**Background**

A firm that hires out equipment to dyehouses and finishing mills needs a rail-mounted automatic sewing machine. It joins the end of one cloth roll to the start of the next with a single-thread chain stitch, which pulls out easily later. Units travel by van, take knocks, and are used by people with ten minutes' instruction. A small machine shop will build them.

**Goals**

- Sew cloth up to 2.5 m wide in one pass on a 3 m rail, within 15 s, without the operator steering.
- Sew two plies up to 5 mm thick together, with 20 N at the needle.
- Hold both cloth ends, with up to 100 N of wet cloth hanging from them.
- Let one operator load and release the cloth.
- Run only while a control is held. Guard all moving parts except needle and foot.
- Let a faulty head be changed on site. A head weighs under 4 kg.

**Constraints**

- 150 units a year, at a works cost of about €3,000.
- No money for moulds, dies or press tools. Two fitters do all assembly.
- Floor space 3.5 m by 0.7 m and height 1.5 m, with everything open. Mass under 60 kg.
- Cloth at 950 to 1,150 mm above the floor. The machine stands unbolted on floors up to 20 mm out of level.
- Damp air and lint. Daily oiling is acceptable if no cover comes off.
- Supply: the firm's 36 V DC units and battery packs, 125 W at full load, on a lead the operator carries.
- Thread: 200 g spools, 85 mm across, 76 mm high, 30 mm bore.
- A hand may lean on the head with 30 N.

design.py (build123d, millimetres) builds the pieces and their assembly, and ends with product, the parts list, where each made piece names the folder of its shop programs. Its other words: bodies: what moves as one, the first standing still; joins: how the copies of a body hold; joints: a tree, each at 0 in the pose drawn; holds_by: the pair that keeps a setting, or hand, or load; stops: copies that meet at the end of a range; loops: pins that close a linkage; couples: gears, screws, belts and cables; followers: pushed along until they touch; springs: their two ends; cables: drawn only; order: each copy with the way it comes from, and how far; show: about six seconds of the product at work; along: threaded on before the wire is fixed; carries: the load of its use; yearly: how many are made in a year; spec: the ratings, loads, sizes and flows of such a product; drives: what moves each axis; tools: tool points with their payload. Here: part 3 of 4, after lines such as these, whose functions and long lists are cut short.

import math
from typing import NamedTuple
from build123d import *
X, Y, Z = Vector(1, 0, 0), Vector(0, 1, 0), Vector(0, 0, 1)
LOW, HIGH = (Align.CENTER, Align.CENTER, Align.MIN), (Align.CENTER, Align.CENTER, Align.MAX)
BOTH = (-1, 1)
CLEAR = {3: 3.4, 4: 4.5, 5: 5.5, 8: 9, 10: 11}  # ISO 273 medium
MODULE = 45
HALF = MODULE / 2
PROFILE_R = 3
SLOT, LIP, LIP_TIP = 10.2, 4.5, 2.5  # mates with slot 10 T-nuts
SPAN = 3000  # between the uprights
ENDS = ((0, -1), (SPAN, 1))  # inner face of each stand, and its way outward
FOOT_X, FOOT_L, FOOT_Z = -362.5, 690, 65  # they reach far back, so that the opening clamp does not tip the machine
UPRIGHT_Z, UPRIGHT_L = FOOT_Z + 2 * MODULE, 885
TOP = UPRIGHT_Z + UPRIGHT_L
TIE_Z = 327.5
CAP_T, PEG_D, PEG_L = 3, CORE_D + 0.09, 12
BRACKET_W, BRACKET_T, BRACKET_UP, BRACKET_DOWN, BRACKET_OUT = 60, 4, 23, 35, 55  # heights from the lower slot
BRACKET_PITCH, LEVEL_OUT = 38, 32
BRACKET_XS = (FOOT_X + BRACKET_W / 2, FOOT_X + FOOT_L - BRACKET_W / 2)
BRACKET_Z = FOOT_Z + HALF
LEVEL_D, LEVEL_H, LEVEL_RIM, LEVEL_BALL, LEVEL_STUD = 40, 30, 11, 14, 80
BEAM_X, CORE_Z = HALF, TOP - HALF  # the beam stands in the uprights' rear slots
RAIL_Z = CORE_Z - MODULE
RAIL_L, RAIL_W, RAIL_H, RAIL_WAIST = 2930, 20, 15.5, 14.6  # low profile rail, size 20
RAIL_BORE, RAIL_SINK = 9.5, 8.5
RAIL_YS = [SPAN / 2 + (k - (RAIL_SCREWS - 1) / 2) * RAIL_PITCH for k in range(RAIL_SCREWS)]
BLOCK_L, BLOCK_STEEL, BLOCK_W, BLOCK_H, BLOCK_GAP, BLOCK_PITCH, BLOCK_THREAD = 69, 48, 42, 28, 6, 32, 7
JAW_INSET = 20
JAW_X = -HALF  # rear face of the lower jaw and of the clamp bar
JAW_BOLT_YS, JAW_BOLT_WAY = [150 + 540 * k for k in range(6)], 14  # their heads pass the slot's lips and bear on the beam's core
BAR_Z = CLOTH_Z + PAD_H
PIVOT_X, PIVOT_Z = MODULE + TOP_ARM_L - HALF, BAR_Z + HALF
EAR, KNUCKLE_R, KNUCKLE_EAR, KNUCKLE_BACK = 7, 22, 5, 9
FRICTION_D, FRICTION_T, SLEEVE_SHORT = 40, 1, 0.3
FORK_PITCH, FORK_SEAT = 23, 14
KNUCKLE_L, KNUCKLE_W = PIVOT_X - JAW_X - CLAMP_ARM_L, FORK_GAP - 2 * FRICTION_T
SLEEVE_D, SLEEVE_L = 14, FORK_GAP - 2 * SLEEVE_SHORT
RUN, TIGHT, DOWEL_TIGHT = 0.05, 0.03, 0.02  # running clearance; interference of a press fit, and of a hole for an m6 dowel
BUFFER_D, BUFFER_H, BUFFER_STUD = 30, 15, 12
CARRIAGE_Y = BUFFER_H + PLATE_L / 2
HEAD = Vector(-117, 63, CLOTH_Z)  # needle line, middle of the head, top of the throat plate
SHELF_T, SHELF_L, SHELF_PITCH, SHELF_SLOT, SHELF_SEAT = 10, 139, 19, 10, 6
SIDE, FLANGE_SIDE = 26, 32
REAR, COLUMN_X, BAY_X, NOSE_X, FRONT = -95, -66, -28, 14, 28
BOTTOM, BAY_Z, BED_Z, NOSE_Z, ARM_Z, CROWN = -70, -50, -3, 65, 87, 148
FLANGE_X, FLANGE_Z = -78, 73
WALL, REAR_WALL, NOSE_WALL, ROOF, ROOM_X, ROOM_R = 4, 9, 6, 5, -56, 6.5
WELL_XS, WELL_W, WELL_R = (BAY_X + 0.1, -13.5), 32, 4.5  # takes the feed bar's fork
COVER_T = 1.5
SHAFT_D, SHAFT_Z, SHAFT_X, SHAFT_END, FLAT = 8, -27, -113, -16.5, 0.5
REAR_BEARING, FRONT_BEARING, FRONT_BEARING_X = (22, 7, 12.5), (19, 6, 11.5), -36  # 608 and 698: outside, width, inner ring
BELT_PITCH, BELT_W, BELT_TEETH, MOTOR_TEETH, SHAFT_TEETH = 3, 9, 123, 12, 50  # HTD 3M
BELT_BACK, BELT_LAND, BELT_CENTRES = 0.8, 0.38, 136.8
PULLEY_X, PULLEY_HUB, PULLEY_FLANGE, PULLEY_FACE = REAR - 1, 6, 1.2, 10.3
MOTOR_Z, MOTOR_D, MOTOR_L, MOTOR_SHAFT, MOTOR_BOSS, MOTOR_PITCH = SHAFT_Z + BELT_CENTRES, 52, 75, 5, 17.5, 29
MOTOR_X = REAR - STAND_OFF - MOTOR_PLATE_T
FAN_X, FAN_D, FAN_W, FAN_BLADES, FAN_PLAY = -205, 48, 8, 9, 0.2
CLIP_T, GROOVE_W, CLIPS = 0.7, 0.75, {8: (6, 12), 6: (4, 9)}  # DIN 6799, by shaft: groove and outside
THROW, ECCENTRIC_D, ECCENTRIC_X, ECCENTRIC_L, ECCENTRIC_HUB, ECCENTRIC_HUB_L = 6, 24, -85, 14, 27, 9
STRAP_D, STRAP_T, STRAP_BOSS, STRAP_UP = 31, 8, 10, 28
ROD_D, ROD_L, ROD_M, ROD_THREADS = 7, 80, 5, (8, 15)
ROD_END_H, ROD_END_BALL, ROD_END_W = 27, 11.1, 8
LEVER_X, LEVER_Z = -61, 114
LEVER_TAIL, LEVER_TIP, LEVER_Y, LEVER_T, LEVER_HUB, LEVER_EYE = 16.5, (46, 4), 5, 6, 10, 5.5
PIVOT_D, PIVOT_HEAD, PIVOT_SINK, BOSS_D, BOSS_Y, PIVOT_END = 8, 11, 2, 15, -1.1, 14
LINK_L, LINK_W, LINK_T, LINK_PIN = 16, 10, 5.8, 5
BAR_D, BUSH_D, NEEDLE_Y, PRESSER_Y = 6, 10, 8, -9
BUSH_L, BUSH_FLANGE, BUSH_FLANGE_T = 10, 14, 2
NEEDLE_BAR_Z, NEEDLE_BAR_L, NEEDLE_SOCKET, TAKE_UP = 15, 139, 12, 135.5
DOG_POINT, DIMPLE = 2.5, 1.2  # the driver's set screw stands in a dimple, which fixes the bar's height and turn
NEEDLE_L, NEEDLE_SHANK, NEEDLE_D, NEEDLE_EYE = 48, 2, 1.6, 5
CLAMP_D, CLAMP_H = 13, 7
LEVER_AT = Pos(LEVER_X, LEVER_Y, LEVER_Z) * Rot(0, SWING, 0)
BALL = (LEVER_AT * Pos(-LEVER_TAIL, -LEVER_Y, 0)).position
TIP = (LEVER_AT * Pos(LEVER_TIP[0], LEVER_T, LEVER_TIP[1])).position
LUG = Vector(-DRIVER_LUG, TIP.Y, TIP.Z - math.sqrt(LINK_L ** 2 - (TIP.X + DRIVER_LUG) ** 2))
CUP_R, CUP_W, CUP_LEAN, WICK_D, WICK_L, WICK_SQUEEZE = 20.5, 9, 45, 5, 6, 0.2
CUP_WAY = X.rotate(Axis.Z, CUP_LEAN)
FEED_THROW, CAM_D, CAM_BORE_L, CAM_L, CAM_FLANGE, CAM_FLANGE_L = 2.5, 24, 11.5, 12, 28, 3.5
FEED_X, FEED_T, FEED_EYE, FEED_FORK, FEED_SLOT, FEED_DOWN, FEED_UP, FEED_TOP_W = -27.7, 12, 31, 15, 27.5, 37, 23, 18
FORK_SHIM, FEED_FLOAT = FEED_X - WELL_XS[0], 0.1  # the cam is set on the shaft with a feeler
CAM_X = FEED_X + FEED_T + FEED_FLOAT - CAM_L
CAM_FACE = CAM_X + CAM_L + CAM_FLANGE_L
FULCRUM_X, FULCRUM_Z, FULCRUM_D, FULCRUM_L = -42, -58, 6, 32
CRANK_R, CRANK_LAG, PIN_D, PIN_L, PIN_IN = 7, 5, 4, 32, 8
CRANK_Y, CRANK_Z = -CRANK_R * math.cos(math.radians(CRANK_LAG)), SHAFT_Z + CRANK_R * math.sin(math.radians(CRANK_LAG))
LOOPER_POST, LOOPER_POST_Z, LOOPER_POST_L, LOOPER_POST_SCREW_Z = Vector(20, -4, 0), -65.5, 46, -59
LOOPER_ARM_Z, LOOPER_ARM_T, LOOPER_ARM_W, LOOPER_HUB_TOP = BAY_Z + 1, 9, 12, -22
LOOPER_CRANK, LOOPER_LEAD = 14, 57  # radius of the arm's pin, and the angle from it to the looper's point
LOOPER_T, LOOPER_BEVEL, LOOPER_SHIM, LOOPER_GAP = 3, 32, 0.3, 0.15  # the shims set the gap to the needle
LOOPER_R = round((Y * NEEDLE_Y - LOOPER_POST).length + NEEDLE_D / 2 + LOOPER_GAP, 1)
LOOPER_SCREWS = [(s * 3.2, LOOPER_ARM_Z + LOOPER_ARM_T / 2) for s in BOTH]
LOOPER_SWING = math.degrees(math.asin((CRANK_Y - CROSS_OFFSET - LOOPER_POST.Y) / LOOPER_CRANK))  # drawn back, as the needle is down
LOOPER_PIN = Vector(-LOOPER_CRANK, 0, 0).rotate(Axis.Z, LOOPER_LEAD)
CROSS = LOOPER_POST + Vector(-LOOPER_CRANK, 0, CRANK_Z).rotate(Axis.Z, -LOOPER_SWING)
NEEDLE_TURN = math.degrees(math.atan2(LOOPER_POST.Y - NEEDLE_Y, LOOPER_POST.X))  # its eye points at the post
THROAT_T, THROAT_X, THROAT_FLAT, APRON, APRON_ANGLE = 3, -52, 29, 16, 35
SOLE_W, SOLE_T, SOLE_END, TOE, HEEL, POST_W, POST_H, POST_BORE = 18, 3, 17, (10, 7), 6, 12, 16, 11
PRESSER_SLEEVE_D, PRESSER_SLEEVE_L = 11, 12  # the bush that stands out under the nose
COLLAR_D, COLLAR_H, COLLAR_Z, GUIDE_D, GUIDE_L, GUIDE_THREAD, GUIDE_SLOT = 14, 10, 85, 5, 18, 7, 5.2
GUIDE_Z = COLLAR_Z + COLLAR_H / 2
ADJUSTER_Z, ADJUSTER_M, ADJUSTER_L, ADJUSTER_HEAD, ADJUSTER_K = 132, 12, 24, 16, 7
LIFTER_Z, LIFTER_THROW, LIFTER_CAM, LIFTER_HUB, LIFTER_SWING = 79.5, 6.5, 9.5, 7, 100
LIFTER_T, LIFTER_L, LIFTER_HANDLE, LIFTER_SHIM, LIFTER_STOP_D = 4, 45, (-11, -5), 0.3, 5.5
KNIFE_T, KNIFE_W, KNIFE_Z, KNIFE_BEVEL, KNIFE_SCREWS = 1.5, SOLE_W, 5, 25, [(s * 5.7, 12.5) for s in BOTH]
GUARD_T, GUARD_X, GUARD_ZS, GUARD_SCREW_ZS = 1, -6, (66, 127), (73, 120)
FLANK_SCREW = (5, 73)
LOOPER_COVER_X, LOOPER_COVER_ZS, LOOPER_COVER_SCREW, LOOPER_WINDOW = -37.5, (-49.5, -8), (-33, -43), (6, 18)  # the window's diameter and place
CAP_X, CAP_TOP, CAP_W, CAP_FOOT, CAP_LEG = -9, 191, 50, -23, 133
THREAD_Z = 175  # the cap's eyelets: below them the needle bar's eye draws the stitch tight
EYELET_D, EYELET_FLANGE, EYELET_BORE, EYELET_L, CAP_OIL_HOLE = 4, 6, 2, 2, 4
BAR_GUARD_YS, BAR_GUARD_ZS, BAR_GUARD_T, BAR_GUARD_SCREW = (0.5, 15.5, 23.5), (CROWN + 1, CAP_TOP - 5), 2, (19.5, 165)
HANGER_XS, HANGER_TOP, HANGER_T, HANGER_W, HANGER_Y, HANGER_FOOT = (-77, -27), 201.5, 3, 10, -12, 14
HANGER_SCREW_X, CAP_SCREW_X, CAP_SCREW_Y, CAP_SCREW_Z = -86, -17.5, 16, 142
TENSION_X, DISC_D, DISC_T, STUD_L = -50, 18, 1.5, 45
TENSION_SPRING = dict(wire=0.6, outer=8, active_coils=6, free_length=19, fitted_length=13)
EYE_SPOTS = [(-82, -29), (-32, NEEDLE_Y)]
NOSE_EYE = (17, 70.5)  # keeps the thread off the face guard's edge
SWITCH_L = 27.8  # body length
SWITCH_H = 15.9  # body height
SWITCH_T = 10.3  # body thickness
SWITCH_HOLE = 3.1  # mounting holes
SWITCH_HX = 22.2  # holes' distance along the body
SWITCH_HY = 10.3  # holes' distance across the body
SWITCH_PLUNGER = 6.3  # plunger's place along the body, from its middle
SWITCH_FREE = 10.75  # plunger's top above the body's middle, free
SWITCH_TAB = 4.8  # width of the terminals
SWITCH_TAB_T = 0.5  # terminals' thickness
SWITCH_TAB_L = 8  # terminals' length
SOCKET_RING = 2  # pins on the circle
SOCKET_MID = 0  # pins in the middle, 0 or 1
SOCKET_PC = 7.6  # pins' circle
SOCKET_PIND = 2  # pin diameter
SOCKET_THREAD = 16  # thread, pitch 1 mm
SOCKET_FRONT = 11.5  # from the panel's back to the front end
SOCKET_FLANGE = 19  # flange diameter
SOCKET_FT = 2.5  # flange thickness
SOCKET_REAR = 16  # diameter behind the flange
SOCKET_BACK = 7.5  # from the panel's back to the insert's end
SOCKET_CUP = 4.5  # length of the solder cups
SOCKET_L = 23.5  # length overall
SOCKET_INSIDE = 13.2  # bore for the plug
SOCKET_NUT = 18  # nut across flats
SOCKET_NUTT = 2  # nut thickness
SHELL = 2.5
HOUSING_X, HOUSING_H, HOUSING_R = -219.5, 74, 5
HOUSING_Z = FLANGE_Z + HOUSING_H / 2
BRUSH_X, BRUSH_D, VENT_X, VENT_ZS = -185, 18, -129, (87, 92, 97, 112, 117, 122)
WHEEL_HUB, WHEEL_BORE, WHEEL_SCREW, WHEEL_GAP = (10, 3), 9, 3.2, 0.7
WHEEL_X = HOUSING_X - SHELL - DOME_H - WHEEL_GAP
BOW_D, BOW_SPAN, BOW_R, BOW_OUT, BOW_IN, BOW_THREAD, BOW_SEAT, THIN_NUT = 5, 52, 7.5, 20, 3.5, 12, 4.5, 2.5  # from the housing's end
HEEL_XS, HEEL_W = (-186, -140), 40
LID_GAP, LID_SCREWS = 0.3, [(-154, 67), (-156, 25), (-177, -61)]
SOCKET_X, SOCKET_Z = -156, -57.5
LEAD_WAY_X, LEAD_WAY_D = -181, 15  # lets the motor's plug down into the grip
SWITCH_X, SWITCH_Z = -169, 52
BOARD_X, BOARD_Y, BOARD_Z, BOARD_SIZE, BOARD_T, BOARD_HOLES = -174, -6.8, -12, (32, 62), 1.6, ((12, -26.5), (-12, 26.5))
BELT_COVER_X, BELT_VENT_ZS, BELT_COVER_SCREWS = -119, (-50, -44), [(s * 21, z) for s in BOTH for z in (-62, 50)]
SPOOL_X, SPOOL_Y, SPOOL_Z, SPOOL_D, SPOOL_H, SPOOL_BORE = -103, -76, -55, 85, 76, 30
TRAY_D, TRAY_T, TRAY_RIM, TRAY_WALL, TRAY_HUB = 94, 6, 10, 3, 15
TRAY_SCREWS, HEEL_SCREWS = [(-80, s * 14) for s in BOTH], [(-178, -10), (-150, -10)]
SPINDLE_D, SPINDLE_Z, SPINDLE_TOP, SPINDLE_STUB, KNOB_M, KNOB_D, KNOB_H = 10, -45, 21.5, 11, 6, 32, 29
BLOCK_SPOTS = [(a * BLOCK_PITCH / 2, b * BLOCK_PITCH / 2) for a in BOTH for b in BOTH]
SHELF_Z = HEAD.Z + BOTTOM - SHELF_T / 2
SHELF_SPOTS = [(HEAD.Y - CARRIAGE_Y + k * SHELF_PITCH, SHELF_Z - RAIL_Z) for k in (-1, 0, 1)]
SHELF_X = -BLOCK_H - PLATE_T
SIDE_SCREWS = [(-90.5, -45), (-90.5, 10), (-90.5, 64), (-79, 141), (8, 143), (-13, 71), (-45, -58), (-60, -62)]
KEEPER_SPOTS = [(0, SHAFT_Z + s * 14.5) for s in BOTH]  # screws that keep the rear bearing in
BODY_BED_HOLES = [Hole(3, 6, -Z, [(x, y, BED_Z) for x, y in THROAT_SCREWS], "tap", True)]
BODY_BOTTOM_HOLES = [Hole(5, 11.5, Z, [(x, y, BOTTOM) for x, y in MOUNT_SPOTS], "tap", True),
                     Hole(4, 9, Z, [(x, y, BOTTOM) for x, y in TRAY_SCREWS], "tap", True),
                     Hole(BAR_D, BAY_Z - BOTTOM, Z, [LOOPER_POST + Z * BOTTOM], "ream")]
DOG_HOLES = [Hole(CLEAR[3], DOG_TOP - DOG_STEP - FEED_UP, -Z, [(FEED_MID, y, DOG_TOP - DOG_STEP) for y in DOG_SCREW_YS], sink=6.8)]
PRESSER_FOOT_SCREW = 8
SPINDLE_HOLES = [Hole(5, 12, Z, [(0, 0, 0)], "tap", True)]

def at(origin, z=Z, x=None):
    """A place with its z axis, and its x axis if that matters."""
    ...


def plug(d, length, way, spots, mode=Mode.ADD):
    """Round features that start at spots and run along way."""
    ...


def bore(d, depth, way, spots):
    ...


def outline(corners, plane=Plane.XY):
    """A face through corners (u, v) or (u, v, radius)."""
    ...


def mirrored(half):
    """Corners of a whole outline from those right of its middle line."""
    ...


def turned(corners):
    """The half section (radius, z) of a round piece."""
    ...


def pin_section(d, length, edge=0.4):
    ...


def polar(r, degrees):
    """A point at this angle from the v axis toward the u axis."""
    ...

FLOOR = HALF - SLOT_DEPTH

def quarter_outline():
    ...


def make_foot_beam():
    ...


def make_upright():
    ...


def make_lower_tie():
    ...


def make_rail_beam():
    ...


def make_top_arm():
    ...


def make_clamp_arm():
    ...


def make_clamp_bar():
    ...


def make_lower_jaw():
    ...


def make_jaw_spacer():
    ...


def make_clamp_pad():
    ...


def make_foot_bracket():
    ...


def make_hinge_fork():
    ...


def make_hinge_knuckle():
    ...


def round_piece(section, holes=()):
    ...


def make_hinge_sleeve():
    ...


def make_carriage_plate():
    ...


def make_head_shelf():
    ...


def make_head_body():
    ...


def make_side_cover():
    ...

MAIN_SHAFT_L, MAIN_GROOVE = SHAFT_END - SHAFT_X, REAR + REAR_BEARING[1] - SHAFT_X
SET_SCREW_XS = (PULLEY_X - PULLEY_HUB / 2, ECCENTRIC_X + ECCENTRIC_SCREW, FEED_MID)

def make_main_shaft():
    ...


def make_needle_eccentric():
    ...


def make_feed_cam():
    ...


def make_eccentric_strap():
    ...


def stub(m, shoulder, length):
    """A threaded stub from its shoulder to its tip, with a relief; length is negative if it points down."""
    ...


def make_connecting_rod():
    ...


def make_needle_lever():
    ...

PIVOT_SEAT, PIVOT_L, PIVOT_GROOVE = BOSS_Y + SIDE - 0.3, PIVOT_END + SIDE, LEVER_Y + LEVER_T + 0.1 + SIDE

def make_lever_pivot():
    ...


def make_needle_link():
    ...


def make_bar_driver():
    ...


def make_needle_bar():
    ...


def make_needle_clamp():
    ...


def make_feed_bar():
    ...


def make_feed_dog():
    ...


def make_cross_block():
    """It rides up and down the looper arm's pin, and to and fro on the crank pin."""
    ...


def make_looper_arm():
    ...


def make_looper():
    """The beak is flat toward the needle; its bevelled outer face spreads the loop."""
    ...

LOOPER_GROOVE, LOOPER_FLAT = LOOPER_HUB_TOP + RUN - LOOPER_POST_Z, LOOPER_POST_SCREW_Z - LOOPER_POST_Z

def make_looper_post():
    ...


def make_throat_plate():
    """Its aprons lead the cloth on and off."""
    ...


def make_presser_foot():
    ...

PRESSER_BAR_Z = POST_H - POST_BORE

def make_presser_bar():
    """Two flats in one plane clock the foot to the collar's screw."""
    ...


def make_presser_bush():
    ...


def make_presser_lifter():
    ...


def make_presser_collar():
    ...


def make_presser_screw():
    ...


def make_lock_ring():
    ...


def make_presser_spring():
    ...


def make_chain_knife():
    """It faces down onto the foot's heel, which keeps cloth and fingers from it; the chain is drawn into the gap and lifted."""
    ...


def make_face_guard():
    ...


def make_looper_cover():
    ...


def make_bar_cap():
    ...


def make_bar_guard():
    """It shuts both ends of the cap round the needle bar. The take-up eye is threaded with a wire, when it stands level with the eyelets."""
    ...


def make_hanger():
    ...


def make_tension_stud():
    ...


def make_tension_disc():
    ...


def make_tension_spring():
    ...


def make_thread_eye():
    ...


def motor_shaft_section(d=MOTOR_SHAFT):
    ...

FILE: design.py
def make_belt_cover():
    def tub(inset):
        half, back = SIDE + SHELL - inset, BELT_COVER_X + inset
        return outline([(REAR, -half), (REAR, half), (back, half, 6 - inset), (back, -half, 6 - inset)], Plane.XY.offset(BOTTOM + inset))
    height = FLANGE_Z - LID_GAP - BOTTOM
    posts = [(BELT_COVER_X, y, z) for y, z in BELT_COVER_SCREWS]
    with BuildPart() as cover:
        extrude(tub(0), amount=height)
        extrude(tub(SHELL), amount=height, mode=Mode.SUBTRACT)
        plug(9, REAR - BELT_COVER_X - 2, -X, [(REAR, y, z) for _, y, z in posts])
        bore(CLEAR[3], REAR - BELT_COVER_X, X, posts)
        bore(6.4, REAR - BELT_COVER_X - 6, X, posts)
        with BuildSketch(Plane.YZ.offset(BELT_COVER_X)):
            with Locations(*[(0, z) for z in BELT_VENT_ZS]):
                SlotOverall(26, 2.5)
        extrude(amount=SHELL, mode=Mode.SUBTRACT)
    return cover.part


def make_spool_tray():
    """A dish on a ribbed web that ties the grip's heel to the body."""
    centre, floor, rim, bore_r = (SPOOL_X, SPOOL_Y), BOTTOM - TRAY_T, TRAY_D / 2, SPOOL_BORE / 2
    post, hub = (HEEL_XS[0] + 2, -27), (SPOOL_X - bore_r, SPOOL_Y + 5)
    web = outline([(HEEL_XS[0] - 3, HEEL_W / 2, 4), (HEEL_XS[0] - 3, post[1] - 3, 5), hub, (SPOOL_X + bore_r, hub[1]), (SPOOL_X + 31, -SIDE), (SPOOL_X + 31, HEEL_W / 2, 4)])
    dish = Pos(*centre, 0) * turned([(0, floor), (bore_r + 3, floor), (rim, SPOOL_Z - TRAY_RIM, 4), (rim, SPOOL_Z - 1, 2.5), (SPOOL_D / 2, SPOOL_Z), (SPOOL_D / 2 - TRAY_WALL, SPOOL_Z),
                                     (SPOOL_D / 2 - TRAY_WALL, SPOOL_Z - TRAY_RIM + 1), (bore_r + 3, floor + TRAY_T + 1), (bore_r + 3, SPOOL_Z), (bore_r - 0.4, SPOOL_Z),
                                     (bore_r - 0.4, SPINDLE_Z - 2), (bore_r - 2, SPINDLE_Z), (0, SPINDLE_Z)])
    with BuildPart() as tray:
        extrude(Pos(0, 0, floor) * web, amount=TRAY_T)
        revolve(dish, Axis((*centre, 0), Z))
        with BuildSketch(Plane.XY.offset(BOTTOM)):  # the rib from the corner post to the dish
            SlotCenterPoint(((post[0] + SPOOL_X - 38) / 2, (post[1] + SPOOL_Y + 21) / 2), post, TRAY_WALL + 1)
        extrude(amount=TRAY_RIM + 1)
        plug(11, TRAY_T + 16, Z, [(*post, floor)])
        bore(20, SPINDLE_Z - floor - TRAY_HUB, Z, [(*centre, floor)])
        bore(CLEAR[5], SPINDLE_Z - floor, Z, [(*centre, floor)])
        bore(CLEAR[4], TRAY_T, Z, [(x, y, floor) for x, y in TRAY_SCREWS])
        bore(3.2, TRAY_T, Z, [(x, y, floor) for x, y in HEEL_SCREWS])
    return tray.part


SPINDLE_L = SPINDLE_TOP - SPINDLE_Z
SPINDLE_SECTION = [(0, 0), (SPINDLE_D / 2, 0), (SPINDLE_D / 2, SPINDLE_L), *stub(KNOB_M, SPINDLE_L, SPINDLE_STUB)]


def make_spool_spindle():
    return round_piece(SPINDLE_SECTION, SPINDLE_HOLES)


def make_switch_board():
    with BuildPart() as board:
        with BuildSketch():
            RectangleRounded(*BOARD_SIZE, 2)
            with Locations(*BOARD_HOLES):
                Circle(1.6, mode=Mode.SUBTRACT)
        extrude(amount=BOARD_T)
    return board.part


# ---------------------------------------------------------------- Standard parts
def hexagon(across, z, height, mode=Mode.ADD):
    with BuildSketch(Plane.XY.offset(z)) as six:
        RegularPolygon(across / 2, 6, major_radius=False)
    extrude(six.sketch, amount=height, mode=mode)


def screw(m, length, head, key, socket):
    """head: its half section from the shank outward and up to the axis."""
    with BuildPart() as part:
        revolve(turned([(0, -length), (0.4 * m, -length), (m / 2, 0.1 * m - length), *head]), Axis.Z)
        hexagon(key, head[-1][1], -socket, Mode.SUBTRACT)
    return part.part


def make_cap_screw(m, length):  # ISO 4762
    d, key = {3: (5.5, 2.5), 4: (7, 3), 5: (8.5, 4), 8: (13, 6)}[m]
    return screw(m, length, [(m / 2, 0), (d / 2, 0), (d / 2, 0.9 * m), (0.45 * d, m), (0, m)], key, 0.55 * m)


def make_button_screw(m, length):  # ISO 7380
    d, key = {3: (5.7, 2), 4: (7.6, 2.5), 5: (9.5, 3), 8: (14, 5), 10: (17.5, 6)}[m]
    return screw(m, length, [(m / 2, 0), (d / 2, 0), (d / 2, 0.12 * m), (0.33 * d, 0.55 * m, 0.25 * m), (0, 0.55 * m)], key, 0.33 * m)


def make_countersunk_screw(m, length):  # ISO 10642
    return screw(m, length, [(m / 2, -0.62 * m), (1.12 * m, 0), (0, 0)], {3: 2, 8: 5}[m], 0.44 * m)


def make_set_screw(m, length):  # ISO 4026
    return screw(m, length, [(m / 2, 0), (0, 0)], m / 2, 0.45 * m)


def make_dog_point_screw():  # ISO 4028 M4 x 6
    with BuildPart() as part:
        revolve(turned([(0, -6), ((DOG_POINT - RUN) / 2, -6), ((DOG_POINT - RUN) / 2, -4), (2, -3.5), (2, 0), (0, 0)]), Axis.Z)
        hexagon(2, 0, -1.8, Mode.SUBTRACT)
    return part.part


def make_shank_screw():  # ISO 2342 M5 x 18, from its tip up
    with BuildPart() as part:
        revolve(turned(pin_section(GUIDE_D, GUIDE_L, 0.5)), Axis.Z)
        with Locations((0, 0, GUIDE_L)):
            Box(GUIDE_D, 0.8, 1.3, align=HIGH, mode=Mode.SUBTRACT)
    return part.part


def make_tapping_screw(length):  # 2.9, pan head
    with BuildPart() as part:
        revolve(turned([(0, -length), (0.3, -length), (1.45, 2.3 - length), (1.45, 0), (2.75, 0), (2.75, 2.4, 1.2), (0, 2.4)]), Axis.Z)
        with Locations((0, 0, 2.4), Location((0, 0, 2.4), (0, 0, 90))):
            Box(2.8, 0.7, 1.3, align=HIGH, mode=Mode.SUBTRACT)
    return part.part


def make_shoulder_screw():  # 5 f9 x 6, M4
    with BuildPart() as part:
        revolve(turned([(0, -8), (2, -8), (2, 0), ((LINK_PIN - RUN) / 2, 0), ((LINK_PIN - RUN) / 2, 6), (4.5, 6), (4.5, 9.6), (4.1, 10), (0, 10)]), Axis.Z)
        hexagon(2.5, 10, -2, Mode.SUBTRACT)
    return part.part


def make_nut(m, height):  # ISO 4032, ISO 4035
    with BuildPart() as nut:
        hexagon({4: 7, 5: 8, 10: 16}[m], 0, height)
        bore(m, height, Z, [(0, 0, 0)])
    return nut.part


def make_ring(inner, outer, height):  # washers, shims, spacers and plain bushes
    with BuildPart() as ring:
        Cylinder(outer / 2, height, align=LOW)
        bore(inner, height, Z, [(0, 0, 0)])
    return ring.part


def make_flanged_bush():  # its flange stands on z = 0
    with BuildPart() as bush:
        with Locations((0, 0, BUSH_FLANGE_T - BUSH_L)):
            Cylinder(BUSH_D / 2, BUSH_L, align=LOW)
        Cylinder(BUSH_FLANGE / 2, BUSH_FLANGE_T, align=LOW)
        Cylinder(BAR_D / 2, 3 * BUSH_L, mode=Mode.SUBTRACT)
        rims = bush.edges().filter_by(GeomType.CIRCLE).group_by(Axis.Z)
        chamfer(rims[0] + rims[-1], 0.3)
    return bush.part


def make_eyelet():  # its flange's back lies on z = 0
    return round_piece([(EYELET_BORE / 2, -EYELET_L, 0.6), (EYELET_D / 2, -EYELET_L), (EYELET_D / 2, 0), (EYELET_FLANGE / 2, 0), (EYELET_FLANGE / 2, 1), (EYELET_BORE / 2, 1, 0.9)])


def make_rod(d, length):  # from z = 0 down
    with BuildPart() as rod:
        Cylinder(d / 2, length, align=HIGH)
    return rod.part


def make_dowel(d, length):  # ISO 8734
    return round_piece(pin_section(d, length))


def make_push_on_washer():
    with BuildPart() as washer:
        Cylinder(11.5 / 2, 0.3, align=LOW)
        extrude(motor_shaft_section(MOTOR_SHAFT - 0.04), amount=0.3, mode=Mode.SUBTRACT)
    return washer.part


def make_knurled_nut():  # DIN 466 M4
    return round_piece([(2, 0), (4, 0), (4, 5.2), (8, 5.2), (8, 9.2), (2, 9.2)])


def make_clip(core, outer):  # DIN 6799, open toward +x
    with BuildPart() as clip:
        add(make_ring(core, outer, CLIP_T))
        Box(outer, 0.85 * core, 2 * outer, align=(Align.MIN, Align.CENTER, Align.CENTER), mode=Mode.SUBTRACT)
    return clip.part


def make_inner_ring(bearing):
    return make_ring(SHAFT_D, bearing[2], bearing[1])


def make_outer_ring(bearing):
    """With its balls and the seals, which lie below the rings' faces."""
    outer, width, inner = bearing
    return round_piece([(inner / 2 + 0.05, 0.3), (outer / 2 - 1.8, 0.3), (outer / 2 - 1.8, 0), (outer / 2, 0), (outer / 2, width), (outer / 2 - 1.8, width),
                        (outer / 2 - 1.8, width - 0.3), (inner / 2 + 0.05, width - 0.3)])


NUT_L, NUT_RIB, NUT_T = 20, 1.8, 7.5


def make_slot_nut(m):  # slot 10; its shoulders lie on z = 0, the slot runs along x
    with BuildPart() as nut:
        extrude(outline(mirrored([(4.85, NUT_RIB), (4.85, 0), (7.5, 0), (7.5, -5), (5, -NUT_T)]), Plane.YZ), amount=NUT_L / 2, both=True)
        bore(m, NUT_RIB + NUT_T, Z, [(0, 0, -NUT_T)])
    return nut.part


def make_end_cap():
    with BuildPart() as cap:
        with BuildSketch():
            RectangleRounded(2 * MODULE, MODULE, PROFILE_R)
        extrude(amount=CAP_T)
        chamfer(cap.edges().group_by(Axis.Z)[-1], 0.8)
        plug(PEG_D, PEG_L, -Z, [(s * HALF, 0, 0) for s in BOTH])
    return cap.part


def make_quarter_cap():
    with BuildPart() as cap:
        extrude(quarter_outline(), amount=CAP_T)
        plug(PEG_D, PEG_L, -Z, [(HALF, HALF, 0)])
    return cap.part


def make_levelling_stud():  # from the floor up
    with BuildPart() as stud:
        plug(10, LEVEL_STUD, Z, [(0, 0, LEVEL_H)])
        hexagon(13, LEVEL_H, -6)
        plug(8, LEVEL_H - LEVEL_RIM, Z, [(0, 0, LEVEL_RIM)])
        with Locations((0, 0, LEVEL_RIM + 2)):
            Sphere(LEVEL_BALL / 2)
    return stud.part


def make_levelling_base():
    with BuildPart() as base:
        revolve(turned([(0, 0), (LEVEL_D / 2, 0, 1.5), (LEVEL_D / 2, LEVEL_RIM, 3), (10, LEVEL_RIM + 5.5), (0, LEVEL_RIM + 5.5)]), Axis.Z)
        with Locations((0, 0, LEVEL_RIM + 2)):
            Sphere(LEVEL_BALL / 2 + 0.02, mode=Mode.SUBTRACT)
    return base.part


def make_buffer_stud():
    return round_piece([(0, -BUFFER_STUD), (4, -BUFFER_STUD), (4, 0), (BUFFER_D / 2, 0), (BUFFER_D / 2, 2), (0, 2)])


def make_buffer_rubber():
    return round_piece([(0, 2), (BUFFER_D / 2, 2), (BUFFER_D / 2, BUFFER_H, 1), (0, BUFFER_H)])


def rail_section(play):
    w, n, h = RAIL_W / 2 + play, RAIL_WAIST / 2 + play, RAIL_H
    return outline(mirrored([(w, -play), (w, 0.45 * h), (n, 0.58 * h), (n, 0.68 * h), (w, 0.8 * h), (w, 0.95 * h + play), (w - 0.8, h + play)]), Plane.YZ)


def make_guide_rail():
    spots = [(y - SPAN / 2, 0, RAIL_H) for y in RAIL_YS]
    with BuildPart() as rail:
        extrude(rail_section(0), amount=RAIL_L / 2, both=True)
        bore(6, RAIL_H, -Z, spots)
        bore(RAIL_BORE, RAIL_SINK, -Z, spots)
    return rail.part


def make_guide_block():
    with BuildPart() as block:
        with Locations((0, 0, BLOCK_GAP)):
            Box(BLOCK_STEEL, BLOCK_W, BLOCK_H - BLOCK_GAP, align=LOW)
            Box(BLOCK_L, BLOCK_W - 1, BLOCK_H - BLOCK_GAP - 1, align=LOW)
        extrude(rail_section(0.1), amount=BLOCK_L, both=True, mode=Mode.SUBTRACT)
        bore(5, BLOCK_THREAD, -Z, [(u, v, BLOCK_H) for u, v in BLOCK_SPOTS])
    return block.part


def make_rod_end():  # its bore runs along y, its shank points down
    with BuildPart() as eye:
        plug(16, 6, Y, [(0, -3, 0)])
        fillet(eye.edges().filter_by(GeomType.CIRCLE), 0.9)
        plug(9, ROD_END_H - 7, Z, [(0, 0, -ROD_END_H)])
        hexagon(9.1, -ROD_END_H, 4)
        bore(5, 11, Z, [(0, 0, -ROD_END_H)])
        Sphere(ROD_END_BALL / 2 + 0.03, mode=Mode.SUBTRACT)
    return eye.part


def make_rod_end_ball():
    with BuildPart() as ball:
        Sphere(ROD_END_BALL / 2)
        Box(ROD_END_BALL, ROD_END_W, ROD_END_BALL, mode=Mode.INTERSECT)
        bore(5, ROD_END_W, Y, [(0, -ROD_END_W / 2, 0)])
    return ball.part


def make_needle():  # from the top of its shank down
    with BuildPart() as needle:
        revolve(turned([(0, 0), (NEEDLE_SHANK / 2, 0), (NEEDLE_SHANK / 2, -15), (NEEDLE_D / 2, -17), (NEEDLE_D / 2, 3 - NEEDLE_L), (0, -NEEDLE_L)]), Axis.Z)
        bore(0.8, 2 * NEEDLE_D, X, [(-NEEDLE_D, 0, NEEDLE_EYE - NEEDLE_L)])
    return needle.part


GROMMET = (-MOTOR_D / 2 - 1.5, 0, LEAD_WAY_X - MOTOR_X)  # where the motor's two leads come out


def make_motor():  # its front lies on z = 0
    with BuildPart() as motor:
        Cylinder(MOTOR_D / 2, MOTOR_L, align=HIGH)
        fillet(motor.edges().filter_by(GeomType.CIRCLE), 2)
        plug(MOTOR_BOSS, 2.5, Z, [(0, 0, 0)])
        plug(MOTOR_BOSS, 4, -Z, [(0, 0, -MOTOR_L)])
        plug(14, MOTOR_D + 4, Y, [(0, -MOTOR_D / 2 - 2, BRUSH_X - MOTOR_X)])  # brush caps
        plug(8, 3, X, [GROMMET])
        bore(MOTOR_SHAFT + RUN, 2 * MOTOR_L, -Z, [(0, 0, 3)])
        bore(4, 6, -Z, [(0, s * MOTOR_PITCH / 2, 0) for s in BOTH])
        bore(MOTOR_D - 14, MOTOR_L - 30, -Z, [(0, 0, -9)])
    return motor.part


def make_motor_rotor():
    front, back = PULLEY_X - MOTOR_X, FAN_X - MOTOR_X
    with BuildPart() as rotor:
        plug(MOTOR_SHAFT, 4 - back, Z, [(0, 0, back)])
        plug(MOTOR_D - 15, MOTOR_L - 30.2, -Z, [(0, 0, -9.1)])  # the armature
        extrude(motor_shaft_section(), amount=front)
        extrude(motor_shaft_section(), amount=WHEEL_X + WHEEL_HUB[1] - WHEEL_BORE - MOTOR_X)
    return rotor.part


def pitch_radius(teeth):
    return teeth * BELT_PITCH / (2 * math.pi)


BELT_LEAN = math.asin((pitch_radius(SHAFT_TEETH) - pitch_radius(MOTOR_TEETH)) / BELT_CENTRES)


def make_pulley(teeth, shaft, hub, set_screw, flange=0):
    """HTD 3M; the hub's end lies on z = 0, the set screw comes from +y."""
    tip, start = pitch_radius(teeth) - BELT_LAND, PULLEY_HUB + PULLEY_FLANGE
    with BuildPart() as pulley:
        with BuildSketch(Plane.XY.offset(start)):
            Circle(tip)
            with PolarLocations(tip - 0.3, teeth):
                Circle(1, mode=Mode.SUBTRACT)
        extrude(amount=PULLEY_FACE)
        plug(hub, start, Z, [(0, 0, 0)])
        if flange:
            plug(flange, PULLEY_FLANGE, Z, [(0, 0, PULLEY_HUB), (0, 0, start + PULLEY_FACE)])
        bore(shaft, 30, Z, [(0, 0, 0)])
        bore(set_screw, hub, Y, [(0, 0, PULLEY_HUB / 2)])
    return pulley.part


def make_belt():
    """Round the main pulley at the origin and the motor's at +x."""
    def loop(out):
        big, small = pitch_radius(SHAFT_TEETH) + out, pitch_radius(MOTOR_TEETH) + out
        a, b = polar(big, math.degrees(BELT_LEAN)), polar(small, math.degrees(BELT_LEAN))
        with BuildSketch() as face:
            with BuildLine():
                ThreePointArc(a, (-big, 0), (a[0], -a[1]))
                Line((a[0], -a[1]), (BELT_CENTRES + b[0], -b[1]))
                ThreePointArc((BELT_CENTRES + b[0], -b[1]), (BELT_CENTRES + small, 0), (BELT_CENTRES + b[0], b[1]))
                Line((BELT_CENTRES + b[0], b[1]), a)
            make_face()
        return face.face()
    with BuildPart() as belt:
        extrude(loop(BELT_BACK), amount=BELT_W / 2, both=True)
        extrude(loop(-BELT_LAND), amount=BELT_W / 2, both=True, mode=Mode.SUBTRACT)
    return belt.part

def make_switch_body():
    mid = SWITCH_T / 2
    with BuildPart() as body:
        with Locations((0, 0, mid)):
            Box(SWITCH_L, SWITCH_H, SWITCH_T)
        fillet(body.edges().filter_by(Axis.Z), 1)
        with Locations(*[(s * SWITCH_HX / 2, -s * SWITCH_HY / 2, mid) for s in (-1, 1)]):
            Cylinder(SWITCH_HOLE / 2, SWITCH_T, mode=Mode.SUBTRACT)
        with Locations((0, 0, SWITCH_T)):
            Box(14, 8, 0.5, mode=Mode.SUBTRACT)  # the sunk field for the ratings
        with Locations(Location((SWITCH_PLUNGER, SWITCH_H / 2, mid), (90, 0, 0))):
            Cylinder(1.7, 12, mode=Mode.SUBTRACT)
        with Locations((-9, -SWITCH_H / 2 - SWITCH_TAB_L / 2 + 0.5, mid)):
            Box(SWITCH_TAB_T, SWITCH_TAB_L + 1, SWITCH_TAB)  # common
        with Locations(*[(SWITCH_L / 2 + SWITCH_TAB_L / 2 - 0.5, y, mid) for y in (4.5, -1.5)]):
            Box(SWITCH_TAB_L + 1, SWITCH_TAB_T, SWITCH_TAB)  # normally closed, normally open
        with Locations(Location((-9, -SWITCH_H / 2 - SWITCH_TAB_L + 3, mid), (0, 90, 0))):
            Cylinder(0.8, 3, mode=Mode.SUBTRACT)
        with Locations(Location((SWITCH_L / 2 + SWITCH_TAB_L - 3, 1.5, mid), (90, 0, 0))):
            Cylinder(0.8, 9, mode=Mode.SUBTRACT)
    return body.part


def make_switch_plunger():
    with BuildPart() as plunger:
        with Locations(Location((SWITCH_PLUNGER, SWITCH_FREE, SWITCH_T / 2), (90, 0, 0))):
            Cylinder(1.6, 6, align=(Align.CENTER, Align.CENTER, Align.MIN))
        fillet(plunger.edges().group_by(Axis.Y)[-1], 1)
    return plunger.part


def make_socket_shell():
    with BuildPart() as shell:
        with BuildSketch(Plane.XY.offset(-SOCKET_BACK)):
            Circle(SOCKET_REAR / 2)
        extrude(amount=SOCKET_BACK)
        with BuildSketch(Plane.XY.offset(-SOCKET_FT)):
            Circle(SOCKET_FLANGE / 2)
        extrude(amount=SOCKET_FT)
        with BuildSketch():
            Circle(SOCKET_THREAD / 2)
        extrude(amount=SOCKET_FRONT)
        chamfer(shell.faces().sort_by(Axis.Z)[-1].edges(), 0.4)
        Cylinder(SOCKET_INSIDE / 2, 3 * SOCKET_L, mode=Mode.SUBTRACT)
        with Locations((0, SOCKET_INSIDE / 2, 0)):  # the slot for the plug's key
            Box(2.2, 1.2, SOCKET_FRONT + 1, align=(Align.CENTER, Align.CENTER, Align.MIN), mode=Mode.SUBTRACT)
    return shell.part


def make_socket_insert():
    with BuildPart() as insert:
        with Locations((0, 0, -SOCKET_BACK)):
            Cylinder(SOCKET_INSIDE / 2 - 0.03, SOCKET_BACK + 1, align=(Align.CENTER, Align.CENTER, Align.MIN))
        with PolarLocations(SOCKET_PC / 2, SOCKET_RING, start_angle=90 + 180 / SOCKET_RING):
            Cylinder(SOCKET_PIND / 2 + 0.03, 3 * SOCKET_L, mode=Mode.SUBTRACT)
        if SOCKET_MID:
            Cylinder(SOCKET_PIND / 2 + 0.03, 3 * SOCKET_L, mode=Mode.SUBTRACT)
    return insert.part


def make_socket_pins():
    with BuildPart() as pins:
        with BuildSketch(Plane.XY.offset(-SOCKET_BACK - SOCKET_CUP)) as ends:
            with PolarLocations(SOCKET_PC / 2, SOCKET_RING, start_angle=90 + 180 / SOCKET_RING):
                Circle(SOCKET_PIND / 2)
            if SOCKET_MID:
                Circle(SOCKET_PIND / 2)
        extrude(amount=SOCKET_L - 2)
        chamfer(pins.faces().group_by(Axis.Z)[-1].edges(), 0.2 * SOCKET_PIND)
        with BuildSketch(Plane.XY.offset(-SOCKET_BACK - SOCKET_CUP)):  # hollow ends for the solder
            with PolarLocations(SOCKET_PC / 2, SOCKET_RING, start_angle=90 + 180 / SOCKET_RING):
                Circle(0.32 * SOCKET_PIND)
            if SOCKET_MID:
                Circle(0.32 * SOCKET_PIND)
        extrude(amount=SOCKET_CUP - 0.5, mode=Mode.SUBTRACT)
    return pins.part


def make_socket_nut():
    with BuildPart() as nut:
        with BuildSketch(Plane.XY.offset(2)):
            RegularPolygon(SOCKET_NUT / 2, 6, major_radius=False)
            Circle(SOCKET_THREAD / 2 + 0.04, mode=Mode.SUBTRACT)
        extrude(amount=SOCKET_NUTT)
    return nut.part


def make_ball_knob():  # 32, M6
    with BuildPart() as knob:
        with Locations((0, 0, KNOB_H - KNOB_D / 2)):
            Sphere(KNOB_D / 2)
        split(bisect_by=Plane.XY)
        bore(KNOB_M, 13, Z, [(0, 0, 0)])
    return knob.part


def make_thread_spool():
    return round_piece([(SPOOL_BORE / 2, 0), (SPOOL_D / 2, 0, 2), (SPOOL_D / 2, SPOOL_H, 2), (SPOOL_BORE / 2, SPOOL_H)])


# ---------------------------------------------------------------- Places
IN_HEAD = Pos(HEAD)
STAND_YS = [y + s * HALF for y, s in ENDS]  # the middle of each stand
ARM_YS = [y - s * HALF for y, s in ENDS]
BRACKETS = [at((x, y, BRACKET_Z), Z, -s * X) for y, s in ENDS for x in BRACKET_XS]
LEVELS = [Pos(x, y - s * LEVEL_OUT, 0) for y, s in ENDS for x in BRACKET_XS]
LEVEL_NUT = 8.4
LEVER = IN_HEAD * LEVER_AT
ROD = IN_HEAD * Pos(BALL.X, 0, SHAFT_Z + THROW)
FEED = IN_HEAD * Pos(0, 0, SHAFT_Z - FEED_THROW)
LOOPER = IN_HEAD * Pos(LOOPER_POST) * Rot(0, 0, -LOOPER_SWING - LOOPER_LEAD)
NEEDLE = IN_HEAD * Pos(0, NEEDLE_Y, 0)
PRESSER = IN_HEAD * Pos(0, PRESSER_Y, 0)
LIFTER = IN_HEAD * at((NOSE_X, PRESSER_Y, LIFTER_Z), X, Y)
STRAP = ROD * at((-STRAP_T / 2, 0, 0), X, Y)
FEED_BAR = FEED * at((FEED_X, 0, 0), X, Y)
TENSION = IN_HEAD * Pos(TENSION_X, NEEDLE_Y, CROWN)
SWITCH = IN_HEAD * at((SWITCH_X, SWITCH_T / 2, SWITCH_Z), -Y, -Z)
BOARD = IN_HEAD * at((BOARD_X, BOARD_Y, BOARD_Z), Y, X)
SOCKET = IN_HEAD * at((SOCKET_X, HEEL_W / 2 - SHELL, SOCKET_Z), Y, X)
END = IN_HEAD * at((HOUSING_X, 0, HOUSING_Z), -X, Y)
SPOOL = IN_HEAD * Pos(SPOOL_X, SPOOL_Y, 0)
DISC_Z = 3.2
NUT_Z = DISC_Z + 2 * DISC_T + TENSION_SPRING["fitted_length"]


def along_shaft(x, z=SHAFT_Z):
    """The piece's z along +x, its x up, its -y to the far side."""
    return IN_HEAD * at((x, 0, z), X, Z)


def from_behind(x, z):
    return IN_HEAD * at((x, 0, z), -X, Z)


def on_head(holes, out=0.0):
    """Places for the screws in the body's tapped holes, their heads this far from its face."""
    return [IN_HEAD * at(Vector(p) - h.way * out, -h.way) for h in holes for p in h.spots]


def on_face(spots, z):
    """Places at points of the head, each with its z axis this way."""
    return [IN_HEAD * at(p, z) for p in spots]


if __name__ == "__main__":
    foot_beam, upright, top_arm, clamp_arm, pad = make_foot_beam(), make_upright(), make_top_arm(), make_clamp_arm(), make_clamp_pad()
    bracket, fork, knuckle, sleeve, disc, eye = make_foot_bracket(), make_hinge_fork(), make_hinge_knuckle(), make_hinge_sleeve(), make_tension_disc(), make_thread_eye()
    end_cap, quarter_cap, stud, base = make_end_cap(), make_quarter_cap(), make_levelling_stud(), make_levelling_base()
    core_screw, nut_m8, nut_m5, nut_m10 = make_button_screw(10, 20), make_slot_nut(8), make_slot_nut(5), make_nut(10, LEVEL_NUT)
    m3x6, m3x8, m3x12, m4x5 = make_button_screw(3, 6), make_button_screw(3, 8), make_button_screw(3, 12), make_set_screw(4, 5)
    short, medium, long, bush = make_tapping_screw(9.5), make_tapping_screw(13), make_tapping_screw(16), make_flanged_bush()
    rail_screw, rail_plug, pin, sunk = make_cap_screw(5, 18), make_rod(RAIL_BORE, 2), make_dowel(PIN_D, PIN_L), make_countersunk_screw(3, 8)
    assembly = Compound(children=[
        *[at((FOOT_X, y, FOOT_Z + MODULE), X, Z) * foot_beam for y in STAND_YS],  # Foot beam
        *[Pos(0, y, UPRIGHT_Z) * upright for y in STAND_YS],  # Upright
        at((-HALF, 0, TIE_Z), Y, X) * make_lower_tie(),  # Lower tie-1
        at((BEAM_X, 0, TOP - MODULE), Y, Z) * make_rail_beam(),  # Rail beam-1
        *[at((MODULE, y, CORE_Z), X, Y) * top_arm for y in ARM_YS],  # Top arm
        *[at((JAW_X, y, PIVOT_Z), X, Y) * clamp_arm for y in ARM_YS],  # Clamp arm
        at((JAW_X, 0, BAR_Z), Y, -X) * make_clamp_bar(),  # Clamp bar-1
        at((JAW_X, SPAN - JAW_INSET, TOP), -Y, -X) * make_lower_jaw(),  # Lower jaw-1
        at((JAW_X / 2, JAW_INSET, CORE_Z), Y, X) * make_jaw_spacer(),  # Jaw spacer-1
        at((JAW_X - HALF, JAW_INSET, TOP), Y, -X) * pad,  # Clamp pad-1
        at((JAW_X - HALF, JAW_INSET, BAR_Z), Y, X) * pad,  # Clamp pad-2
        *[at((x, y, UPRIGHT_Z - LIP), -Z) * core_screw for y in STAND_YS for x in (-HALF, HALF)],  # Core screw
        *[at((-HALF, y + s * LIP, TIE_Z), s * Y) * core_screw for y, s in ENDS],  # Core screw
        *[at((BEAM_X, y + s * LIP, z), s * Y) * core_screw for y, s in ENDS for z in (CORE_Z, RAIL_Z)],  # Core screw
        *[at((x - LIP, y, z), -X) * core_screw for x, z in ((MODULE, CORE_Z), (JAW_X, PIVOT_Z)) for y in ARM_YS],  # Core screw
        *[at((x, y, FOOT_Z + MODULE), way, Z) * end_cap for x, way in ((FOOT_X, -X), (FOOT_X + FOOT_L, X)) for y in STAND_YS],  # End cap
        *[Pos(0, y, TOP) * end_cap for y in STAND_YS],  # End cap
        at((JAW_X, JAW_INSET, TOP), -Y, -X) * quarter_cap,  # Jaw cap-1
        at((JAW_X, SPAN - JAW_INSET, TOP), Y, -Z) * quarter_cap,  # Jaw cap-2
        at((JAW_X, 0, BAR_Z), -Y, Z) * quarter_cap,  # Bar end cap-1
        at((JAW_X, SPAN, BAR_Z), Y, -X) * quarter_cap,  # Bar end cap-2
        *[place * bracket for place in BRACKETS],  # Foot bracket
        *[place * at((s * BRACKET_PITCH / 2, BRACKET_T, 0), Y) * make_button_screw(8, 16) for place in BRACKETS for s in BOTH],  # Bracket screw
        *[place * at((s * BRACKET_PITCH / 2, -LIP, 0), Y, X) * nut_m8 for place in BRACKETS for s in BOTH],  # Bracket nut
        *[place * stud for place in LEVELS],  # Levelling stud
        *[place * base for place in LEVELS],  # Levelling base
        *[place * Pos(0, 0, BRACKET_Z - BRACKET_DOWN + z) * nut_m10 for z in (-LEVEL_NUT, BRACKET_T) for place in LEVELS],  # Levelling nut
        *[at((BEAM_X + FLOOR, y, CORE_Z), X) * make_cap_screw(8, 65) for y in JAW_BOLT_YS],  # Jaw bolt
        *[at((JAW_X - LIP, y, CORE_Z), X, Y) * nut_m8 for y in JAW_BOLT_YS],  # Jaw nut
        at((0, SPAN / 2, RAIL_Z), -X, Y) * make_guide_rail(),  # Guide rail-1
        *[at((RAIL_SINK - RAIL_H, y, RAIL_Z), -X) * rail_screw for y in RAIL_YS],  # Rail screw
        *[at((LIP, y, RAIL_Z), -X, Y) * nut_m5 for y in RAIL_YS],  # Rail nut
        *[at((-RAIL_H, y, RAIL_Z), -X) * rail_plug for y in RAIL_YS],  # Rail plug
        *[at((-HALF, y, RAIL_Z), -s * Y) * make_buffer_stud() for y, s in ENDS],  # Buffer stud
        *[at((-HALF, y, RAIL_Z), -s * Y) * make_buffer_rubber() for y, s in ENDS],  # Buffer
        *[at((-HALF, y + s * LIP, RAIL_Z), -s * Y, Z) * nut_m8 for y, s in ENDS],  # Buffer nut
        *[Pos(PIVOT_X, y, TOP) * fork for y in ARM_YS],  # Hinge fork
        *[Pos(PIVOT_X + s * FORK_PITCH / 2, y, TOP + FORK_SEAT) * make_cap_screw(8, 25) for s in BOTH for y in ARM_YS],  # Fork screw
        *[Pos(PIVOT_X + s * FORK_PITCH / 2, y, TOP - LIP) * nut_m8 for s in BOTH for y in ARM_YS],  # Fork nut
        *[Pos(PIVOT_X, y, PIVOT_Z) * knuckle for y in ARM_YS],  # Hinge knuckle
        *[at((PIVOT_X - KNUCKLE_L + KNUCKLE_BACK, y, PIVOT_Z), X) * make_button_screw(10, 25) for y in ARM_YS],  # Knuckle screw
        *[at((PIVOT_X, y - SLEEVE_L / 2, PIVOT_Z), Y) * sleeve for y in ARM_YS],  # Hinge sleeve
        *[at((PIVOT_X, y + s * KNUCKLE_W / 2, PIVOT_Z), s * Y) * make_ring(SLEEVE_D + 0.1, FRICTION_D, FRICTION_T) for s in BOTH for y in ARM_YS],  # Friction washer
        *[at((PIVOT_X, y + s * (HALF - 0.04), PIVOT_Z), s * Y) * make_countersunk_screw(8, 20) for s in BOTH for y in ARM_YS],  # Hinge screw

        at((0, CARRIAGE_Y, RAIL_Z), -X, Y) * make_guide_block(),  # Guide block-1
        Pos(-BLOCK_H, CARRIAGE_Y, RAIL_Z) * make_carriage_plate(),  # Carriage plate-1
        *[at((SHELF_X, CARRIAGE_Y + y, RAIL_Z + z), -X) * make_button_screw(5, 18) for y, z in BLOCK_SPOTS],  # Block screw
        Pos(SHELF_X, HEAD.Y, SHELF_Z - SHELF_T / 2) * make_head_shelf(),  # Head shelf-1
        *[at((-BLOCK_H - SHELF_SEAT, CARRIAGE_Y + y, RAIL_Z + z), X) * make_cap_screw(5, 16) for y, z in SHELF_SPOTS],  # Shelf screw
        *[place * make_button_screw(5, 20) for place in on_head(BODY_BOTTOM_HOLES[:1], SHELF_T)],  # Head screw

        IN_HEAD * make_head_body(),  # Head body-1
        IN_HEAD * Pos(0, SIDE, 0) * make_side_cover(),  # Side cover-1
        *[place * m3x6 for place in on_face([(x, SIDE + COVER_T, z) for x, z in SIDE_SCREWS], Y)],  # Side cover screw
        *[NEEDLE * at((0, 0, z), way) * bush for z, way in ((NOSE_Z, -Z), (CROWN - BUSH_FLANGE_T, Z))],  # Bar bush
        PRESSER * Pos(0, 0, NOSE_Z - PRESSER_SLEEVE_L) * make_presser_bush(),  # Presser bush-1
        along_shaft(REAR) * make_outer_ring(REAR_BEARING),  # Rear bearing outer ring-1
        along_shaft(REAR) * make_inner_ring(REAR_BEARING),  # Rear bearing inner ring-1
        along_shaft(FRONT_BEARING_X) * make_outer_ring(FRONT_BEARING),  # Front bearing outer ring-1
        along_shaft(FRONT_BEARING_X) * make_inner_ring(FRONT_BEARING),  # Front bearing inner ring-1
        *[place * make_ring(3.2, 9, 0.8) for place in on_face([(REAR, y, z) for y, z in KEEPER_SPOTS], -X)],  # Keeper washer
        *[place * m3x6 for place in on_face([(REAR - 0.8, y, z) for y, z in KEEPER_SPOTS], -X)],  # Keeper screw
        along_shaft(SHAFT_X) * make_main_shaft(),  # Main shaft-1
        along_shaft(SHAFT_X + MAIN_GROOVE) * make_clip(*CLIPS[SHAFT_D]),  # Shaft clip-1
        along_shaft(PULLEY_X) * make_ring(SHAFT_D, 12, REAR - PULLEY_X),  # Pulley shim-1
        from_behind(PULLEY_X, SHAFT_Z) * make_pulley(SHAFT_TEETH, SHAFT_D, 18, 4),  # Main pulley-1
        *[place * m4x5 for place in on_face([(x, SHAFT_D / 2 - FLAT + 5, SHAFT_Z) for x in SET_SCREW_XS], Y)],  # Shaft set screw
        along_shaft(ECCENTRIC_X, SHAFT_Z + THROW) * make_needle_eccentric(),  # Needle eccentric-1
        along_shaft(CAM_X, SHAFT_Z - FEED_THROW) * make_feed_cam(),  # Feed cam-1
        IN_HEAD * at((CAM_FACE - PIN_IN, CRANK_Y, CRANK_Z), X) * pin,  # Crank pin-1

        STRAP * make_eccentric_strap(),  # Eccentric strap-1
        *[place * at(CUP_WAY * CUP_R + Z * (t / 2), CUP_WAY) * make_rod(WICK_D + WICK_SQUEEZE, WICK_L) for place, t in ((STRAP, STRAP_T), (FEED_BAR, FEED_T))],  # Oil wick
        ROD * Pos(0, 0, STRAP_UP) * make_connecting_rod(),  # Connecting rod-1
        IN_HEAD * Pos(BALL) * at((0, 0, -ROD_END_H), -Z, X) * make_nut(ROD_M, THIN_NUT),  # Rod nut-1
        IN_HEAD * Pos(BALL) * make_rod_end(),  # Rod end-1
        IN_HEAD * Pos(BALL) * make_rod_end_ball(),  # Rod end ball-1
        IN_HEAD * Pos(BALL) * at((0, ROD_END_W / 2, 0), Y) * make_ring(5.3, 10, 1),  # Rod end washer-1
        IN_HEAD * Pos(BALL) * at((0, -ROD_END_W / 2, 0), -Y) * make_cap_screw(5, 16),  # Rod end screw-1
        LEVER * make_needle_lever(),  # Needle lever-1
        LEVER * at((0, LEVER_T, 0), -Y) * make_ring(PIVOT_D, 12, 12),  # Lever bush-1
        IN_HEAD * at((LEVER_X, -SIDE, LEVER_Z), Y) * make_lever_pivot(),  # Lever pivot-1
        IN_HEAD * at((LEVER_X, PIVOT_GROOVE - SIDE, LEVER_Z), Y, -X) * make_clip(*CLIPS[PIVOT_D]),  # Pivot clip-1
        IN_HEAD * at(TIP + Y * 0.1, Y, LUG - TIP) * make_needle_link(),  # Needle link-1
        *[place * make_shoulder_screw() for place in on_face([TIP, LUG], Y)],  # Link screw
        NEEDLE * Pos(0, 0, LUG.Z) * make_bar_driver(),  # Bar driver-1
        NEEDLE * at((0, BAR_D / 2 - DIMPLE + 6, LUG.Z), Y) * make_dog_point_screw(),  # Driver set screw-1
        NEEDLE * Pos(0, 0, NEEDLE_BAR_Z) * make_needle_bar(),  # Needle bar-1
        NEEDLE * Pos(0, 0, NEEDLE_BAR_Z) * make_needle_clamp(),  # Needle clamp-1
        NEEDLE * at((NEEDLE_SHANK / 2 + 6, 0, NEEDLE_BAR_Z + CLAMP_H / 2), X) * m3x6,  # Needle screw-1
        NEEDLE * Pos(0, 0, NEEDLE_BAR_Z + NEEDLE_SOCKET) * Rot(0, 0, NEEDLE_TURN) * make_needle(),  # Needle-1

        FEED_BAR * make_feed_bar(),  # Feed bar-1
        FEED * make_feed_dog(),  # Feed dog-1
        *[FEED * Pos(p) * Pos(0, 0, -0.04) * sunk for p in DOG_HOLES[0].spots],  # Dog screw
        along_shaft(FULCRUM_X, FULCRUM_Z) * make_dowel(FULCRUM_D, FULCRUM_L),  # Fulcrum pin-1
        along_shaft(WELL_XS[0], FULCRUM_Z) * make_ring(FULCRUM_D, 12, FORK_SHIM),  # Fork shim-1
        IN_HEAD * Pos(CROSS) * make_cross_block(),  # Cross block-1
        LOOPER * make_looper_arm(),  # Looper arm-1
        LOOPER * Pos(LOOPER_PIN + Z * (LOOPER_ARM_Z + LOOPER_ARM_T - PIN_IN)) * pin,  # Looper pin-1
        LOOPER * at((-LOOPER_R, 0, 0), -X, -Y) * make_looper(),  # Looper-1
        *[LOOPER * at((-LOOPER_R, y, z), X) * make_ring(3.1, 6, LOOPER_SHIM) for y, z in LOOPER_SCREWS],  # Looper shim
        *[LOOPER * at((-LOOPER_R - LOOPER_T, y, z), -X) * m3x8 for y, z in LOOPER_SCREWS],  # Looper screw
        IN_HEAD * at(LOOPER_POST + Z * LOOPER_POST_Z, Z, Y) * make_looper_post(),  # Looper post-1
        IN_HEAD * Pos(LOOPER_POST + Z * BAY_Z) * make_ring(BAR_D, 12, LOOPER_ARM_Z - BAY_Z),  # Thrust shim-1
        IN_HEAD * Pos(LOOPER_POST + Z * (LOOPER_POST_Z + LOOPER_GROOVE)) * make_clip(*CLIPS[BAR_D]),  # Looper clip-1
        IN_HEAD * at(LOOPER_POST + Vector(BAR_D / 2 - FLAT + 5, 0, LOOPER_POST_SCREW_Z), X) * m4x5,  # Post set screw-1
        IN_HEAD * make_throat_plate(),  # Throat plate-1
        *[place * sunk for place in on_head(BODY_BED_HOLES, THROAT_T - 0.04)],  # Throat plate screw
        IN_HEAD * make_looper_cover(),  # Looper cover-1
        *[IN_HEAD * at((LOOPER_COVER_SCREW[0], s * (SIDE + GUARD_T), LOOPER_COVER_SCREW[1]), s * Y) * m3x6 for s in BOTH],  # Looper cover screw

        IN_HEAD * make_presser_foot(),  # Presser foot-1
        PRESSER * at((BAR_D / 2 - FLAT + 6, 0, PRESSER_FOOT_SCREW), X) * make_set_screw(3, 6),  # Foot set screw-1
        PRESSER * at((0, -POST_W / 2 - KNIFE_T, KNIFE_Z), Y, -X) * make_chain_knife(),  # Chain knife-1
        *[PRESSER * at((x, -POST_W / 2 - KNIFE_T, z), -Y) * m3x6 for x, z in KNIFE_SCREWS],  # Knife screw
        PRESSER * at((0, 0, PRESSER_BAR_Z), Z, Y) * make_presser_bar(),  # Presser bar-1
        PRESSER * Pos(0, 0, COLLAR_Z) * make_presser_collar(),  # Presser collar-1
        PRESSER * at((BAR_D / 2 - FLAT, 0, GUIDE_Z), X) * make_shank_screw(),  # Collar screw-1
        PRESSER * Pos(0, 0, COLLAR_Z + COLLAR_H) * make_presser_spring(),  # Presser spring-1
        PRESSER * Pos(0, 0, ADJUSTER_Z) * make_presser_screw(),  # Presser screw-1
        PRESSER * Pos(0, 0, CROWN) * make_lock_ring(),  # Lock ring-1
        IN_HEAD * make_face_guard(),  # Face guard-1
        *[place * m3x6 for place in on_face([(NOSE_X + GUARD_T, 0, GUARD_SCREW_ZS[1]), (NOSE_X + COVER_T, 0, CAP_SCREW_Z)], X)],  # Nose screw
        IN_HEAD * at((FLANK_SCREW[0], -SIDE, FLANK_SCREW[1]), -Y) * make_ring(3.1, 6, GUARD_T),  # Flank shim-1
        IN_HEAD * at((FLANK_SCREW[0], -SIDE - 2 * GUARD_T, FLANK_SCREW[1]), -Y) * make_button_screw(3, 8),  # Flank screw-1
        IN_HEAD * at((NOSE_X + GUARD_T, 0, GUARD_SCREW_ZS[0]), X) * make_cap_screw(3, 6),  # Lifter stop screw-1
        LIFTER * Pos(0, 0, GUARD_T) * make_ring(LINK_PIN, 10, LIFTER_SHIM),  # Lifter shim-1
        LIFTER * Pos(0, 0, GUARD_T + LIFTER_SHIM) * make_presser_lifter(),  # Presser lifter-1
        LIFTER * Pos(0, 0, GUARD_T + LIFTER_SHIM + LIFTER_T) * make_ring(5.3, 10, 0.5),  # Lifter wave washer-1
        LIFTER * make_shoulder_screw(),  # Lifter screw-1
        IN_HEAD * make_bar_cap(),  # Bar cap-1
        *[IN_HEAD * at((x, NEEDLE_Y, THREAD_Z), way) * make_eyelet() for x, way in ((CAP_X - COVER_T, -X), (NOSE_X + COVER_T, X))],  # Eyelet
        IN_HEAD * make_bar_guard(),  # Bar guard-1
        IN_HEAD * at((NOSE_X + COVER_T, *BAR_GUARD_SCREW), X) * short,  # Bar guard screw-1
        IN_HEAD * make_hanger(),  # Hanger-1
        IN_HEAD * Pos(CAP_SCREW_X, CAP_SCREW_Y, CROWN + COVER_T) * m3x6,  # Top screw-1
        IN_HEAD * Pos(HANGER_SCREW_X, HANGER_Y, CROWN + HANGER_T) * m3x8,  # Hanger screw-1
        IN_HEAD * Pos(CAP_SCREW_X, HANGER_Y, CROWN + COVER_T + HANGER_T) * make_button_screw(3, 10),  # Hanger and cap screw-1
        *[IN_HEAD * Pos(x, y, CROWN) * Rot(0, 0, turn) * eye for (x, y), turn in zip(EYE_SPOTS, (90, 0))],  # Thread eye
        IN_HEAD * at((NOSE_X + GUARD_T, *NOSE_EYE), X, Z) * eye,  # Thread eye-3
        TENSION * Pos(0, 0, -ROOF) * make_tension_stud(),  # Tension stud-1
        TENSION * make_nut(4, DISC_Z),  # Stud nut-1
        TENSION * Pos(0, 0, DISC_Z) * disc,  # Tension disc-1
        TENSION * at((0, 0, DISC_Z + 2 * DISC_T), -Z) * disc,  # Tension disc-2
        TENSION * Pos(0, 0, DISC_Z + 2 * DISC_T) * make_tension_spring(),  # Tension spring-1
